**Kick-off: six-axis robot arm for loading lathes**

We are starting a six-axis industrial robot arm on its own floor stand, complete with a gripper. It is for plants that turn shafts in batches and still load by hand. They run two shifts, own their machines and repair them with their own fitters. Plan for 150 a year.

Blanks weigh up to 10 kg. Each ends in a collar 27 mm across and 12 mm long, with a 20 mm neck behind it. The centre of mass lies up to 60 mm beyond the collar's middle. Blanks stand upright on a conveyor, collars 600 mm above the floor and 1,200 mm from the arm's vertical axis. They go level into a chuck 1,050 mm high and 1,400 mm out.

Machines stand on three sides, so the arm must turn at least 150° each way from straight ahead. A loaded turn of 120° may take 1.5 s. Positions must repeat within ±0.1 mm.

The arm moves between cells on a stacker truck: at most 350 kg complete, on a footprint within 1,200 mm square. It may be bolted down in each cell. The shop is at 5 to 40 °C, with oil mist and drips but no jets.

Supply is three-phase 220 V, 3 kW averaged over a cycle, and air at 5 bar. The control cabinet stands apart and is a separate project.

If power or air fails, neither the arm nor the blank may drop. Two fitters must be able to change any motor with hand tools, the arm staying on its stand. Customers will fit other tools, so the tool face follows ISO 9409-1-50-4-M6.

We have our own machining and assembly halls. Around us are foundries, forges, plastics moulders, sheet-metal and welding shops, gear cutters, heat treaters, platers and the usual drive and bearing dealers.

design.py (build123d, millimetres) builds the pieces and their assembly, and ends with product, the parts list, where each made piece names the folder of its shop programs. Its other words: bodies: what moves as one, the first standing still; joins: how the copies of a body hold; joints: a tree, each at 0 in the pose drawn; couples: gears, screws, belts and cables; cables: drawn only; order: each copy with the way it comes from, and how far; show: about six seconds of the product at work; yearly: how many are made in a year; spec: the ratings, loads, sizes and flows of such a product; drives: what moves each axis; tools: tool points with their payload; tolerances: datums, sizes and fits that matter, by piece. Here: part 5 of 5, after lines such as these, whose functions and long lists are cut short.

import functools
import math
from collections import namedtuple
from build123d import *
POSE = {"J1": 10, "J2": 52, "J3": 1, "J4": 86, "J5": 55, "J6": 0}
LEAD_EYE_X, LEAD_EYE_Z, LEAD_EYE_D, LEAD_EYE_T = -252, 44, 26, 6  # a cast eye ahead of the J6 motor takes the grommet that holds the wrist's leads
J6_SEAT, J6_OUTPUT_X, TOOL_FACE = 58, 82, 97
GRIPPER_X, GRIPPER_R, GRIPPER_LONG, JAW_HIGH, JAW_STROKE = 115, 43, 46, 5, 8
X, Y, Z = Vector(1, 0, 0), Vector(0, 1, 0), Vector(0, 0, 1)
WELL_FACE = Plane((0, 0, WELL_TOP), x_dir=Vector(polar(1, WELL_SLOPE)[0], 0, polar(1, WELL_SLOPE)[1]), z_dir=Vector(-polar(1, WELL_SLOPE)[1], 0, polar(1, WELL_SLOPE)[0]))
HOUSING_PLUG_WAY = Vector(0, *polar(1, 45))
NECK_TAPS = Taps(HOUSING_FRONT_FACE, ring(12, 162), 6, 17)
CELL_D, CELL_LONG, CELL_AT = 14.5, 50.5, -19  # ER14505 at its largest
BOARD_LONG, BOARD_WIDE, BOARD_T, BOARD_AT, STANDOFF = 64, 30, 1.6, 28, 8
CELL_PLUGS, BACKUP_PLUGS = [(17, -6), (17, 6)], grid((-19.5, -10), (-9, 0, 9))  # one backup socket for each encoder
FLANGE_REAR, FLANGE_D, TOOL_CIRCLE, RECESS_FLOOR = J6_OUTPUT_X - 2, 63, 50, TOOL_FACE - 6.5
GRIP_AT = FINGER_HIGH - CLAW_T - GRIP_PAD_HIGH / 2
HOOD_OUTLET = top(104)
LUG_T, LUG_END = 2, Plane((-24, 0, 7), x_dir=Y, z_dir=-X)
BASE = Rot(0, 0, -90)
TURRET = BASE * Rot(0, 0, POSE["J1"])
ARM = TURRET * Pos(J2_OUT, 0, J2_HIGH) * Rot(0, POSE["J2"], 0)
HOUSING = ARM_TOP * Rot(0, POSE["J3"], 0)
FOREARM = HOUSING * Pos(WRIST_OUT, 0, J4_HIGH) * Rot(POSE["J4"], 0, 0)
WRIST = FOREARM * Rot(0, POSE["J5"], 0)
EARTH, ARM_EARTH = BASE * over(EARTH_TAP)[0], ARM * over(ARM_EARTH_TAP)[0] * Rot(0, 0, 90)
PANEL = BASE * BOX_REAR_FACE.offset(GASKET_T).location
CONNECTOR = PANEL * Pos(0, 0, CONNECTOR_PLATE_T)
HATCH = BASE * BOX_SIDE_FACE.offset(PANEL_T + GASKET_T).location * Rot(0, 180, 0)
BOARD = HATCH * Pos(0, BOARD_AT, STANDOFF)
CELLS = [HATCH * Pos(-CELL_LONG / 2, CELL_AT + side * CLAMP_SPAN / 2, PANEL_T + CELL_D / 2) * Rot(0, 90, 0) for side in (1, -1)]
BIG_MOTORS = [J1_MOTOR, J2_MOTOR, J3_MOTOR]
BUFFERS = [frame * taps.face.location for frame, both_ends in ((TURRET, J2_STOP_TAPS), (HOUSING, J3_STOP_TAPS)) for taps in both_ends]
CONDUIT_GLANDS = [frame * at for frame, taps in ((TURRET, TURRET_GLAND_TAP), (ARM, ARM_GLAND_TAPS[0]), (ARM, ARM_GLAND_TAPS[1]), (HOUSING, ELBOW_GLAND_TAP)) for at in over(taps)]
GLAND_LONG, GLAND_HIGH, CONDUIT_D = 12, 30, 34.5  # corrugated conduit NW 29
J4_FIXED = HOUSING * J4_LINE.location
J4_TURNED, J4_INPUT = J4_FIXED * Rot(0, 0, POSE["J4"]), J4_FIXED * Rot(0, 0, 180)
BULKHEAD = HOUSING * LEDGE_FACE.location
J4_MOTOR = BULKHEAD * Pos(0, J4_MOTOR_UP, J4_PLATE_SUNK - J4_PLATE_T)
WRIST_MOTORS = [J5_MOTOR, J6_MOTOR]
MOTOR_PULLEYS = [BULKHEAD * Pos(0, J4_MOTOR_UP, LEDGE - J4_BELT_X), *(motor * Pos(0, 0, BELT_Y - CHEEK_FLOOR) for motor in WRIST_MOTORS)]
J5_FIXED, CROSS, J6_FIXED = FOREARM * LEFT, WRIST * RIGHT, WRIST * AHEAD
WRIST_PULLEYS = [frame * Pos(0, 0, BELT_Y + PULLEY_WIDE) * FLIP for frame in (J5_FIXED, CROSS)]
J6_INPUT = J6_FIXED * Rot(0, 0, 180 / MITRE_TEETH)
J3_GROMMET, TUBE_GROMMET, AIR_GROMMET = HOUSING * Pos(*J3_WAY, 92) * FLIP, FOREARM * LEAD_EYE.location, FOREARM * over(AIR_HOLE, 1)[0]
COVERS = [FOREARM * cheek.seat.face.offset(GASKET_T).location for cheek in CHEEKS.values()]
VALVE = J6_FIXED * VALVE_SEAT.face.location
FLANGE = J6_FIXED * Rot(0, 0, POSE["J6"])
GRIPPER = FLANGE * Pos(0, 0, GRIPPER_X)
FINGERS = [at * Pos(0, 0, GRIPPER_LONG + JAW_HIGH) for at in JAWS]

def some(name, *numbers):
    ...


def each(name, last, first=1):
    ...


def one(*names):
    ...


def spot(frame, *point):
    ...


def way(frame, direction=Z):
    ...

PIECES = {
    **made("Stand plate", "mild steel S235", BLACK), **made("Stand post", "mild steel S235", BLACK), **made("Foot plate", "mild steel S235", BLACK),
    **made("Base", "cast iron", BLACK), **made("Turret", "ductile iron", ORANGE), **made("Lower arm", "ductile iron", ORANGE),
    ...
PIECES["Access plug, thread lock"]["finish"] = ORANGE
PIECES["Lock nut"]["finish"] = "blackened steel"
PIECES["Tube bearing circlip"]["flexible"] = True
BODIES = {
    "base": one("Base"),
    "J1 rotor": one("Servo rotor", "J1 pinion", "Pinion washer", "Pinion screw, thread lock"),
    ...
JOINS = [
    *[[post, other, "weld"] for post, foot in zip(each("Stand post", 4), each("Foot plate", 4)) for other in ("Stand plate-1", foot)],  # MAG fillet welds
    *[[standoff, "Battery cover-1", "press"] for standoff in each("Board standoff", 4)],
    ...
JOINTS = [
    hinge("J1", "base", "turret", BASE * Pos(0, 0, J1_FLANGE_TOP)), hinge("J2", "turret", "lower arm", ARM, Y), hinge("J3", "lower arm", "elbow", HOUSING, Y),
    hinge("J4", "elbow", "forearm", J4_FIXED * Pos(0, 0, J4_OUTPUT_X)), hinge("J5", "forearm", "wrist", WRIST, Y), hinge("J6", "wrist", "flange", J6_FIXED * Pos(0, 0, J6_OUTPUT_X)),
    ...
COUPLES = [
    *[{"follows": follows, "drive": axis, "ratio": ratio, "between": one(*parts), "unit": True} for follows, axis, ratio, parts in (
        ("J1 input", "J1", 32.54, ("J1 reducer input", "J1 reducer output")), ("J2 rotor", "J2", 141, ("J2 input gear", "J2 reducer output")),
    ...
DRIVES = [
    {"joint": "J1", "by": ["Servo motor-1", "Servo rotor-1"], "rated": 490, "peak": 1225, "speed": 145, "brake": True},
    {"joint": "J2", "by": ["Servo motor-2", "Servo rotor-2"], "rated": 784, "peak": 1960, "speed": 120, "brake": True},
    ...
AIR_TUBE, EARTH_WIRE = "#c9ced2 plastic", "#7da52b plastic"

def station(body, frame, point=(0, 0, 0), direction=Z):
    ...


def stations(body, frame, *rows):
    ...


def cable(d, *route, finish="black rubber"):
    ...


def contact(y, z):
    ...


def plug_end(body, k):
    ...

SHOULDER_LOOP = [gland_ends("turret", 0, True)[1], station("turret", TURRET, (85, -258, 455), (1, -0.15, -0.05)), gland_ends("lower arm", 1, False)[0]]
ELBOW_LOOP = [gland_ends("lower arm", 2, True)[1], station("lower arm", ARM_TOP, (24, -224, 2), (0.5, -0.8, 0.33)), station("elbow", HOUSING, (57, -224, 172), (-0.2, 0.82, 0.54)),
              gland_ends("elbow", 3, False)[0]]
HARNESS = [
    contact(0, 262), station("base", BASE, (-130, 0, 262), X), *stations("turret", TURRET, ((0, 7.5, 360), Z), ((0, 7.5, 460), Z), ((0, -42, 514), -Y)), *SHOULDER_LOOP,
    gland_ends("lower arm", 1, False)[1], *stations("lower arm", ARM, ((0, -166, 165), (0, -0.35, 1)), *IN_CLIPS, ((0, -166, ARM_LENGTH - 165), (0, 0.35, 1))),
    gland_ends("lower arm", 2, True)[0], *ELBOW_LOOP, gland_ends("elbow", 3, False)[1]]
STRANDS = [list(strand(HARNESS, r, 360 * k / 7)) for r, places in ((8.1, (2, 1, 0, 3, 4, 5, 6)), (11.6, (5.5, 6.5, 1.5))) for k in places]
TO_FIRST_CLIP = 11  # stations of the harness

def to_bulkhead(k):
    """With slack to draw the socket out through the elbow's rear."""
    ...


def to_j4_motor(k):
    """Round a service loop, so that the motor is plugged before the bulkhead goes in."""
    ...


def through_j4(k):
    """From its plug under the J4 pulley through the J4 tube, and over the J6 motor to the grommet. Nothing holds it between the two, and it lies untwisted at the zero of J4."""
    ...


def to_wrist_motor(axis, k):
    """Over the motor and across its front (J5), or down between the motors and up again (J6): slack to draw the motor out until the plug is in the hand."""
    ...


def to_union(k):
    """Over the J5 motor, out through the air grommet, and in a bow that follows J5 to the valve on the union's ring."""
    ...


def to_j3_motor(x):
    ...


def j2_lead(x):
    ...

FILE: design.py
def backup_lead(start, k):
    """The third pair of an encoder's cable, led out of its sheath behind the base connector, with slack to draw the battery cover off."""
    return [start, *stations("base", BASE, ((-200, -25 - 3 * k, 175 + 3 * k), (1, -0.2, -0.2)), ((-190, -20 - 3 * k, 235 + 3 * k), (-1, 0, 0.3))), station("base", BOARD, (*BACKUP_PLUGS[k], BOARD_T), -Z)]


def from_hood(u, v):
    return [station("base", CONNECTOR * HOOD_OUTLET.location, (u, v, 0)), station("base", BASE, (-505 - v, 1.2 * u - 10, 140), (-0.1, -0.15, -1))]


def along_floor(y, d):
    return stations("base", BASE, ((-620, y - 35, d / 2), -X), ((-830, y - 30, d / 2), (-1, 0.1, 0)), ((-1150, y + 55, d / 2), (-1, 0.35, 0)))


# Supply rails. Main switch, a 16 A breaker, the drives with their overload trips, contactors and the two-channel stop relay stand in the cabinet.
# All but the earth strap passes the base connector. Its six modules take: three times the phases of one big and one small motor; the 12 brake wires; the 24 encoder wires; the air.
# The earth cores and the screens end on its frame.
#   Motors: 3 x 220 V from one servo drive each; J1 to J3 7.5 A (22 A for a second at peak), on 4 x 1.5 mm2;
#     J4 2.8 A (8.4 A), J5 and J6 1.6 A (4.8 A), on 4 x 0.5 mm2. The fourth core is earth.
#     The drives switch a bus of 311 V, 390 V in braking; the power cables and the wrist connector's power inserts are rated 600 V.
#   Brakes: 24 V from each drive's brake output, 0.9 A at J1 to J3 and 0.3 A at the wrist, on a pair in the motor's power cable. They close without current.
#   Encoders: 5 V, 0.1 A and RS-485 from each drive, on shielded pairs. A third pair, plugged to its own socket of the battery board, brings 3.6 V, 0.02 mA while the cabinet is off.
#   Stop buttons on cabinet and pendant drop the contactors ahead of the drives, and with them the brake supply.
#   Earth: 6 mm2 from the cabinet to the lug on the base, and 2.5 mm2 from the base connector to the lug in the lower arm.
#     Turret, elbow and forearm are earthed through the earth cores and flanges of the motors that they carry.
#   Air: 5 bar from a 5/2 valve with two solenoids in the cabinet, which keeps its place when the current fails; one 4 mm tube to each channel of the union, and so to each side of the gripper's piston.
#     When the air fails or a tube bursts, the holding valve on the union shuts the piston in at its full 335 N while a pressure switch stops the robot.
#     The fingers' claws carry the part, and the gripper's spring keeps them closed behind its collar when the air has leaked away.
# The four cables through J4 are PUR robot cables rated for a torsion of +/-360 degrees a metre; the air tubes beside them are polyurethane.
# The harness is made up and tested with its contacts crimped on; they are clicked into the shells of its plugs once it has been drawn through.
CABLES = [
    cable(9, contact(9, 226), plug_end("base", 0)),  # J1 power and brake
    cable(7, contact(9, 180), plug_end("base", 1)),  # J1 encoder
    cable(9, *j2_lead(15), *stations("turret", TURRET, ((30, 150, 482), (0.35, 0.2, -1)), ((66, 142, 452), (1, -0.4, 0))), plug_end("turret", 2)),  # J2 power and brake
    cable(7, *j2_lead(-15), *stations("turret", TURRET, ((15, 180, 490), (0.7, 0.5, -0.6)), ((80, 192, 456), (1, -0.15, 0))), plug_end("turret", 3)),  # J2 encoder
    cable(9, *HARNESS, *to_j3_motor(24), *stations("elbow", HOUSING, ((-35, 120, 88), (-1, 0.1, 0))), plug_end("elbow", 4)),  # J3 power and brake
    cable(7, *STRANDS[0], *to_j3_motor(33), *stations("elbow", HOUSING, ((-30, 160, 88), (-1, 0.6, 0))), plug_end("elbow", 5)),  # J3 encoder
    *[cable(7, *STRANDS[1 + k], *to_j4_motor(k)) for k in (0, 1)],  # J4 power and brake, J4 encoder
    *[cable(7, *STRANDS[3 + k], *to_bulkhead(k)) for k in range(4)],  # J5 and J6, as far as the connector in the bulkhead
    *[cable(7, *through_j4(k), *to_wrist_motor("J5", k)) for k in (0, 1)],  # J5 power and brake, J5 encoder
    *[cable(7, *through_j4(2 + k), *to_wrist_motor("J6", k)) for k in (0, 1)],  # J6 power and brake, J6 encoder
    *[cable(4, *route, finish=AIR_TUBE) for k in (0, 1) for route in ([*STRANDS[7 + k], *to_bulkhead(4 + k)], [*through_j4(4 + k), *to_union(k)])],  # air to open and to close the gripper
    cable(4, *STRANDS[9][:TO_FIRST_CLIP], station("lower arm", ARM_EARTH * LUG_END.location, direction=-Z), finish=EARTH_WIRE),  # earth of the lower arm
    *[cable(CONDUIT_D, *route, finish="black plastic") for route in (SHOULDER_LOOP, ELBOW_LOOP)],  # corrugated conduits round the harness
    *[cable(2.5, station("base", cell, (0, 0, CELL_LONG)), station("base", HATCH, (CELL_LONG / 2 + 10, 6, 30 + 4 * k), Y), station("base", BOARD, (*at, BOARD_T), -Z), finish="red plastic")
      for k, (cell, at) in enumerate(zip(CELLS, CELL_PLUGS))],  # twin leads of the cells
    *[cable(2.5, *backup_lead(start, k), finish="red plastic") for k, start in enumerate([contact(9, 180), j2_lead(-15)[0], *(STRANDS[n][0] for n in (0, 2, 4, 6))])],  # backup supply of the six encoders
    *[cable(d, *from_hood(x, 0), *along_floor(1.2 * x, d)) for d, x in ((16, -7), (12, 8))],  # motor and encoder cables from the cabinet
    *[cable(4, *from_hood(x, -11), *along_floor(20 + x, 4), finish=AIR_TUBE) for x in (0, 4.5)],  # air from the valve in the cabinet
    cable(5, station("base", EARTH * LUG_END.location), station("base", BASE, (-400, -112, 150), (-1, 0.2, -0.3)), *along_floor(-20, 5), finish=EARTH_WIRE),  # earth, 6 mm2
]


def put(copies, frame=None, direction=Z, travel=60):
    return {"put": copies, **({"from": way(frame, direction), "travel": travel} if frame else {})}


def group(name, *inside):
    return {"group": name, "steps": [step for item in inside for step in (item if isinstance(item, list) else [item])]}


def both(name, k=1):
    return [f"{name} inner ring-{k}", f"{name} outer ring-{k}"]


def servo(k):
    motor = BIG_MOTORS[k - 1]
    return [put([f"Servo motor-{k}", f"Servo rotor-{k}"]), put([f"Motor O-ring-{k}"], motor, Z, 70), put([f"Motor plug-{k}", f"Encoder plug-{k}"], motor, X, 30)]


def barrel_steps(k, axis, frame):
    """Reducer, motor, plugs and buffers of the shoulder (k = 1) or the elbow (k = 2)."""
    return [group(f"{axis} reducer", put(one(f"{axis} reducer case", f"{axis} reducer output")), put([f"Reducer O-ring-{k}"], frame, Y, 70), put([f"Hub O-ring-{k}"], frame, -Y, 20), put([f"Output pin-{k + 1}"], frame, -Y, 20)),
            put([f"@{axis} reducer"], frame, -Y, 130), put(each("Reducer case screw", 16 * k, 16 * k - 15), frame, -Y, 80),
            group(f"{axis} motor", servo(k + 1), put(one(f"{axis} input gear"), frame, -Y), put([f"Input gear bolt, thread lock-{k}"], frame, -Y)),
            put([f"@{axis} motor"], frame, Y, 200), put(each("Motor screw, thread sealant", 4 * k + 4, 4 * k + 1), frame, Y, 220),
            put(some("Grease plug, thread sealant", 2 * k + 1, 2 * k + 2), frame, Y, 100),
            *[put([f"Stop buffer-{n}"], BUFFERS[n - 1], Z, 20) for n in (2 * k - 1, 2 * k)]]


def pulley_steps(k):
    return [put([f"Motor pulley-{k}"], MOTOR_PULLEYS[k - 1], Z, 30), put([f"Motor pulley set screw, thread lock-{k}"], MOTOR_PULLEYS[k - 1], X, 20)]


def belt_step(axis):  # the endless belt is slipped over its pulleys with the motor slid in, and then tensioned
    return {"put": one(f"{axis} belt"), "in_place": "wound"}


def wrist_drive(k, axis):
    motor, pulley = WRIST_MOTORS[k - 1], WRIST_PULLEYS[k - 1]
    return [group(f"{axis} motor", put([f"Wrist motor-{k}", f"Wrist rotor-{k}"]), put([f"Motor plate-{k}"], motor, Z, 40), put(each("Wrist motor screw", 4 * k, 4 * k - 3), motor, -Z, 125), pulley_steps(k + 1)),
            put([f"@{axis} motor"], motor, Z, 150), put(each("Motor plate screw", 4 * k, 4 * k - 3), motor, Z, 40),
            put([f"Wrist pulley-{k}"], motor, Z, 30), put([f"Wrist pulley set screw, thread lock-{k}"], pulley, X, 20), belt_step(axis)]


def shaft_steps(k, shaft, frame):
    """Each bearing is pressed on by its inner ring; the outer rings slide."""
    return [group(shaft, put(one(shaft)), put(both("Wrist bearing", 2 * k), frame, -Z, 50)), put([f"@{shaft}"], frame, Z, 70), put(both("Wrist bearing", 2 * k - 1), frame, -Z, 25),
            put([f"Mitre gear-{k}"], frame, -Z, 25), put([f"Mitre set screw, thread lock-{k}"], frame, X, 20)]


ORDER = [
    group("stand", put(one("Stand plate")), put(each("Stand post", 4), BASE, -Z), put(each("Foot plate", 4), BASE, -Z),  # built on its back, and then set on its feet
          put(one("Bottom gasket"), BASE, -Z, 130), put(one("Bottom cover"), BASE, -Z, 130), put(each("Bottom cover screw", 4), BASE, -Z, 130)),
    put(["@stand"]), put(each("Lock nut", 4), BASE, Z, 30), put(each("Jacking bolt", 4), BASE, Z, 45), put(each("Base pin", 2), BASE, Z, 30),
    group("base", put(one("Base")), put(one("J1 oil seal"), BASE, Z, 80), put(each("Grease plug, thread sealant", 2), BASE, -Z, 210), put(one("Grease inlet plug, thread sealant"), BASE, -Y, 20),
          group("J1 reducer", put(one("J1 reducer case", "J1 reducer output", "J1 reducer input")), put(one("J1 reducer O-ring"), BASE, -Z, 40), put(one("Output pin"), BASE, Z, 20),
                group("J1 gear", put(one("J1 centre gear")), put(both("J1 bearing"), BASE, -Z, 20)), put(["@J1 gear"], BASE, -Z, 30), put(each("Centre gear screw, thread lock", 6), BASE, -Z, 40)),
          put(["@J1 reducer"], BASE, Z, 80), put(each("J1 case screw", 8), BASE, Z, 80), put(one("J1 stop pin"), BASE, Z, 170), put(one("J1 stop buffer"), BASE, Z, 70),
          group("J1 motor", servo(1), put(one("J1 pinion"), BASE), put(one("Pinion washer"), BASE), put(one("Pinion screw, thread lock"), BASE)),
          put(["@J1 motor"], BASE, -Z, 290), put(each("Motor screw, thread sealant", 4), BASE, -Z, 240)),
    put(["@base"], BASE), put(each("Base washer", 4), BASE), put(each("Base bolt", 4), BASE),
    put(one("Earth lug"), BASE, Z, 20), put(one("Earth screw"), BASE, Z, 30),
    put(one("J1 output O-ring"), BASE, Z, 20), put(one("Turret"), BASE, Z, 140), put(each("J1 output screw", 9), BASE, Z, 120), put(["Grease plug, thread sealant-11"], BASE, Z, 100), put(one("Stop hatch plug"), BASE, Z, 20),
    put(one("Tube O-ring"), BASE, Z, 100), put(one("J1 cable tube"), BASE, Z, 250), put(each("Tube screw", 4), BASE, Z, 100),
    *barrel_steps(1, "J2", TURRET), put(one("Conduit gland"), TURRET, -Y), put(each("Cable gland", 2), TURRET, Y, 20),
    put(one("Lower arm"), ARM, -Y), put(each("Hub screw", 12), ARM, -Y, 120),
    group("elbow", put(one("Elbow housing")), put(one("Neck pin"), J4_FIXED, Z, 20), put(one("J3 grommet"), J3_GROMMET, Z, 30), barrel_steps(2, "J3", HOUSING), put(["Conduit gland-4"], HOUSING, -Y)),
    put(["@elbow"], HOUSING, Y), put(each("Hub screw", 24, 13), ARM, -Y, 120), put(each("Grease plug, thread sealant", 10, 7), ARM, -Y, 120), *[put([f"Conduit gland-{k + 1}"], CONDUIT_GLANDS[k], Z, 120) for k in (1, 2)],
    *[put(copies, ARM, -Y) for copies in (each("Harness clip", 2), each("Harness clip screw", 2), ["Earth lug-2"], ["Earth screw-2"], one("Arm gasket"), one("Arm cover"), each("Arm cover screw", 6))],

    group("forearm", put(one("Forearm")), put(one("Air grommet"), AIR_GROMMET, Z, 20),
          {"put": one("Tube grommet"), "path": [[far * v for v in way(FOREARM, direction)] for direction, far in ((X, 14), (-Z, LEAD_EYE_Z), (-Y, 100))]},  # round the leads, through the J6 window
          group("wrist body", put(one("Wrist body")), put(each("Wrist pin", 2), WRIST, Y, 30), put(some("Grease plug, thread sealant", 12, 13), WRIST, -X, 20)), put(["@wrist body"], FOREARM, X, 130),
          group("J5 reducer", put(one("J5 reducer case", "J5 reducer output", "J5 input shaft")), put(one("J5 output O-ring"), FOREARM, -Y, 20)),
          put(["@J5 reducer"], FOREARM, Y), put(each("Cheek screw", 8), FOREARM, Y), put(one("J5 washer plate"), FOREARM, -Y, 120), put(each("J5 output screw, thread lock", 6), FOREARM, -Y, 120),
          group("trunnion", put(one("Trunnion")), put(one("Cross shaft seal"), CROSS, -Z, 20), put(one("Trunnion O-ring"), CROSS, -Z, 20), shaft_steps(1, "Cross shaft", CROSS)),
          put(["@trunnion"], CROSS, Z, 80), put(each("Trunnion screw", 6), CROSS),
          put(both("J5 bearing"), CROSS), put(one("Bearing cap"), CROSS), put(each("Cheek screw", 16, 9), CROSS),
          group("J6 cartridge", put(one("J6 cartridge")), put(one("Cartridge O-ring"), J6_FIXED, -Z, 40), shaft_steps(2, "J6 pinion shaft", J6_INPUT),
                *[put(one(name), J6_FIXED, Z, 20) for name in ("J6 wave generator", "Generator washer", "Generator screw, thread lock")]), put(["@J6 cartridge"], J6_FIXED),
          group("J6 reducer", put(one("J6 reducer case", "J6 reducer output")), put(one("J6 reducer O-ring"), J6_FIXED, -Z, 20)), put(["@J6 reducer"], J6_FIXED), put(each("J6 case screw", 6), J6_FIXED),
          group("tool flange", put(one("Tool flange")), put(["Wrist pin-3"], FLANGE, -Z, 20), put(one("Tool pin"), FLANGE, Z, 20)),
          put(["@tool flange"], J6_FIXED), put(each("J6 output screw, thread lock", 6), J6_FIXED),
          wrist_drive(1, "J5"), wrist_drive(2, "J6"),
          group("J4 reducer", put(one("J4 reducer case", "J4 reducer output", "J4 wave generator")), put(one("Forearm pin"), J4_FIXED, Z, 20), put(one("J4 output disc"), J4_FIXED, Z, 30)),
          put(["@J4 reducer"], J4_FIXED, -Z), put(each("Forearm screw", 10), J4_FIXED, -Z, 100),
          group("J4 stop", put(one("J4 stop plate")), put(one("J4 stop pin"), J4_FIXED, -Z, 20)), put(["@J4 stop"], J4_FIXED, -Z, 80), put(each("Stop plate screw", 2), J4_FIXED, -Z, 100),
          put(one("Neck"), J4_FIXED, -Z, 110), put(each("J4 case screw", 16), J4_FIXED, -Z),
          put(one("Sight plug"), J4_FIXED, Y, 30),
          put(one("J4 cable tube"), J4_FIXED, -Z, 120),
          group("J4 shaft", put(one("J4 hollow shaft")), put(both("J4 bearing"), J4_FIXED, -Z, 40)), put(["@J4 shaft"], J4_FIXED, -Z, 280),
          put(one("J4 shaft set screw, thread lock"), J4_INPUT, X, 20), put(one("J4 shaft guard"), J4_FIXED, -Z, 280)),
    put(["@forearm"], J4_FIXED, Z, 290), *[{"put": [screw], "path": [[40 * v for v in way(J4_FIXED)], [100 * v for v in way(J4_FIXED, at)]]} for screw, at in zip(each("Neck screw", 12), NECK_TAPS.spots)],
    group("bulkhead", put(one("Bulkhead")),
          group("J4 motor", put(one("J4 motor", "J4 rotor")), put(one("J4 motor plate"), J4_MOTOR, Z, 40), put(each("J4 motor screw", 4), J4_MOTOR, -Z, 150)),
          put(["@J4 motor"], J4_FIXED), put(each("J4 plate screw", 2), BULKHEAD), pulley_steps(1)),
    put(["@bulkhead"], BULKHEAD, Z, 250), put(each("Bulkhead screw", 4), BULKHEAD, Z, 120),
    group("J4 pulley", put(one("J4 pulley")), put(both("Tube bearing"), BULKHEAD, Z, 20), put(one("Tube bearing circlip"), BULKHEAD, Z, 20)), put(["@J4 pulley"], BULKHEAD, Z, 100), put(one("J4 pulley set screw, thread lock"), J4_INPUT, X, 90),
    belt_step("J4"), put(each("J4 plate screw", 4, 3), BULKHEAD, Z, 100),
    put(one("Wrist socket") + each("Wrist power plug", 2) + each("Wrist encoder plug", 2), BULKHEAD, Z, 110), put(each("Wrist socket screw", 2), BULKHEAD, Z, 100),
    put(one("Access plug, thread lock"), J4_INPUT, X, 20), put(["Access plug, thread lock-2"], HOUSING, HOUSING_PLUG_WAY, 20), put(one("Elbow gasket"), BULKHEAD), put(one("Elbow cover"), BULKHEAD), put(each("Elbow cover screw", 7), BULKHEAD),
    *[put(copies, COVERS[k - 1]) for k in (1, 2) for copies in ([f"Belt gasket-{k}"], [f"Belt cover-{k}"], each("Belt cover screw", 5 * k, 5 * k - 4))],
    *[put(copies, TURRET * WELL_FACE.location, Z, 30) for copies in (one("Turret gasket"), one("Turret cover"), each("Turret cover screw", 4))],
    group("connector", put(one("Connector plate")), put(one("Base connector", "Cable hood"), PANEL, Z, 70), put(each("Connector screw", 4), PANEL, Z, 110)),  # the hood is plugged on last
    put(one("Connector gasket"), PANEL), put(["@connector"], PANEL), put(each("Connector plate screw", 6), PANEL),
    group("battery", put(one("Battery cover")), put(each("Board standoff", 4), HATCH, -Z, 20), put(one("Battery board"), HATCH), put(each("Board screw", 4), HATCH),
          *[put([cell], HATCH) for cell in each("Encoder cell", 2)], group("clamp", put(one("Cell clamp")), put(one("Cell pad"), HATCH, -Z, 30)),
          put(["@clamp"], HATCH), put(each("Cell clamp screw", 2), HATCH)),
    put(one("Battery gasket"), HATCH, -Z), put(["@battery"], HATCH, -Z), put(each("Battery cover screw", 4), HATCH, -Z),
    group("union", put(one("Union ring")), *[put([seal], J6_FIXED, Z, 30) for seal in each("Union seal", 3)], put(one("Holding valve"), VALVE, Z, 20), put(each("Valve screw", 2), VALVE, Z, 20)),
    *[group(f"finger {k}", put([f"Finger-{k}"]), put([f"Grip pad-{k}"], at, -X, 10)) for k, at in enumerate(FINGERS, 1)],
    group("adapter", put(one("Gripper adapter")), put(["Wrist pin-4"], FLANGE, Z, 20)),
    *[put(copies, FLANGE) for copies in (["@union"], each("Union screw", 3), ["@adapter"], each("Adapter screw, thread lock", 4), each("Port O-ring", 2),
                                         one("Gripper body") + each("Gripper jaw", 3), each("Gripper screw", 3), *[[f"@finger {k}"] for k in (1, 2, 3)], each("Finger screw", 6))],
]


def move(seconds, jaws=None, **angles):
    grip = {} if jaws is None else {f"jaw {k}": jaws for k in (1, 2, 3)}
    return {"move": {**{axis: angle - POSE[axis] for axis, angle in angles.items()}, **grip}, "seconds": seconds}


product = {
    "name": "Six-axis industrial robot arm",
    "yearly": 150,
    "pieces": PIECES,
    "bodies": BODIES,
    "joins": JOINS,
    "joints": JOINTS,
    "couples": COUPLES,
    "drives": DRIVES,
    "tools": [{"on": "Gripper body-1", "at": spot(GRIPPER, 0, 0, GRIPPER_LONG + JAW_HIGH + GRIP_AT), "payload_kg": 10}],  # between the pads
    "tolerances": {"Tool flange": {"general": "ISO 2768-mK", "datums": [[0, -TOOL_CIRCLE / 2, TOOL_FACE], [31.5 / 2, 0, TOOL_FACE - 2]],
                                   "features": [{"at": [0, TOOL_CIRCLE / 2, TOOL_FACE - 4], "size": "H7", "position": 0.05}]}},
    "cables": CABLES,
    "order": ORDER,
    "show": [
        move(1.2, 4, J1=-30, J2=45, J3=5, J4=0, J5=40, J6=0), move(0.4, -4),
        move(1.2, J1=0, J2=0, J3=-20, J4=0, J5=-45, J6=180), move(1.4, J1=100, J2=40, J3=5, J4=0, J5=45, J6=90), move(0.4, 4),
        move(1.2, 0, J1=50, J2=10, J3=0, J4=-90, J5=-60, J6=0), move(1.4, **POSE)],
    "spec": {"grams": 298000, "volts": 220, "watts": 3000},
}
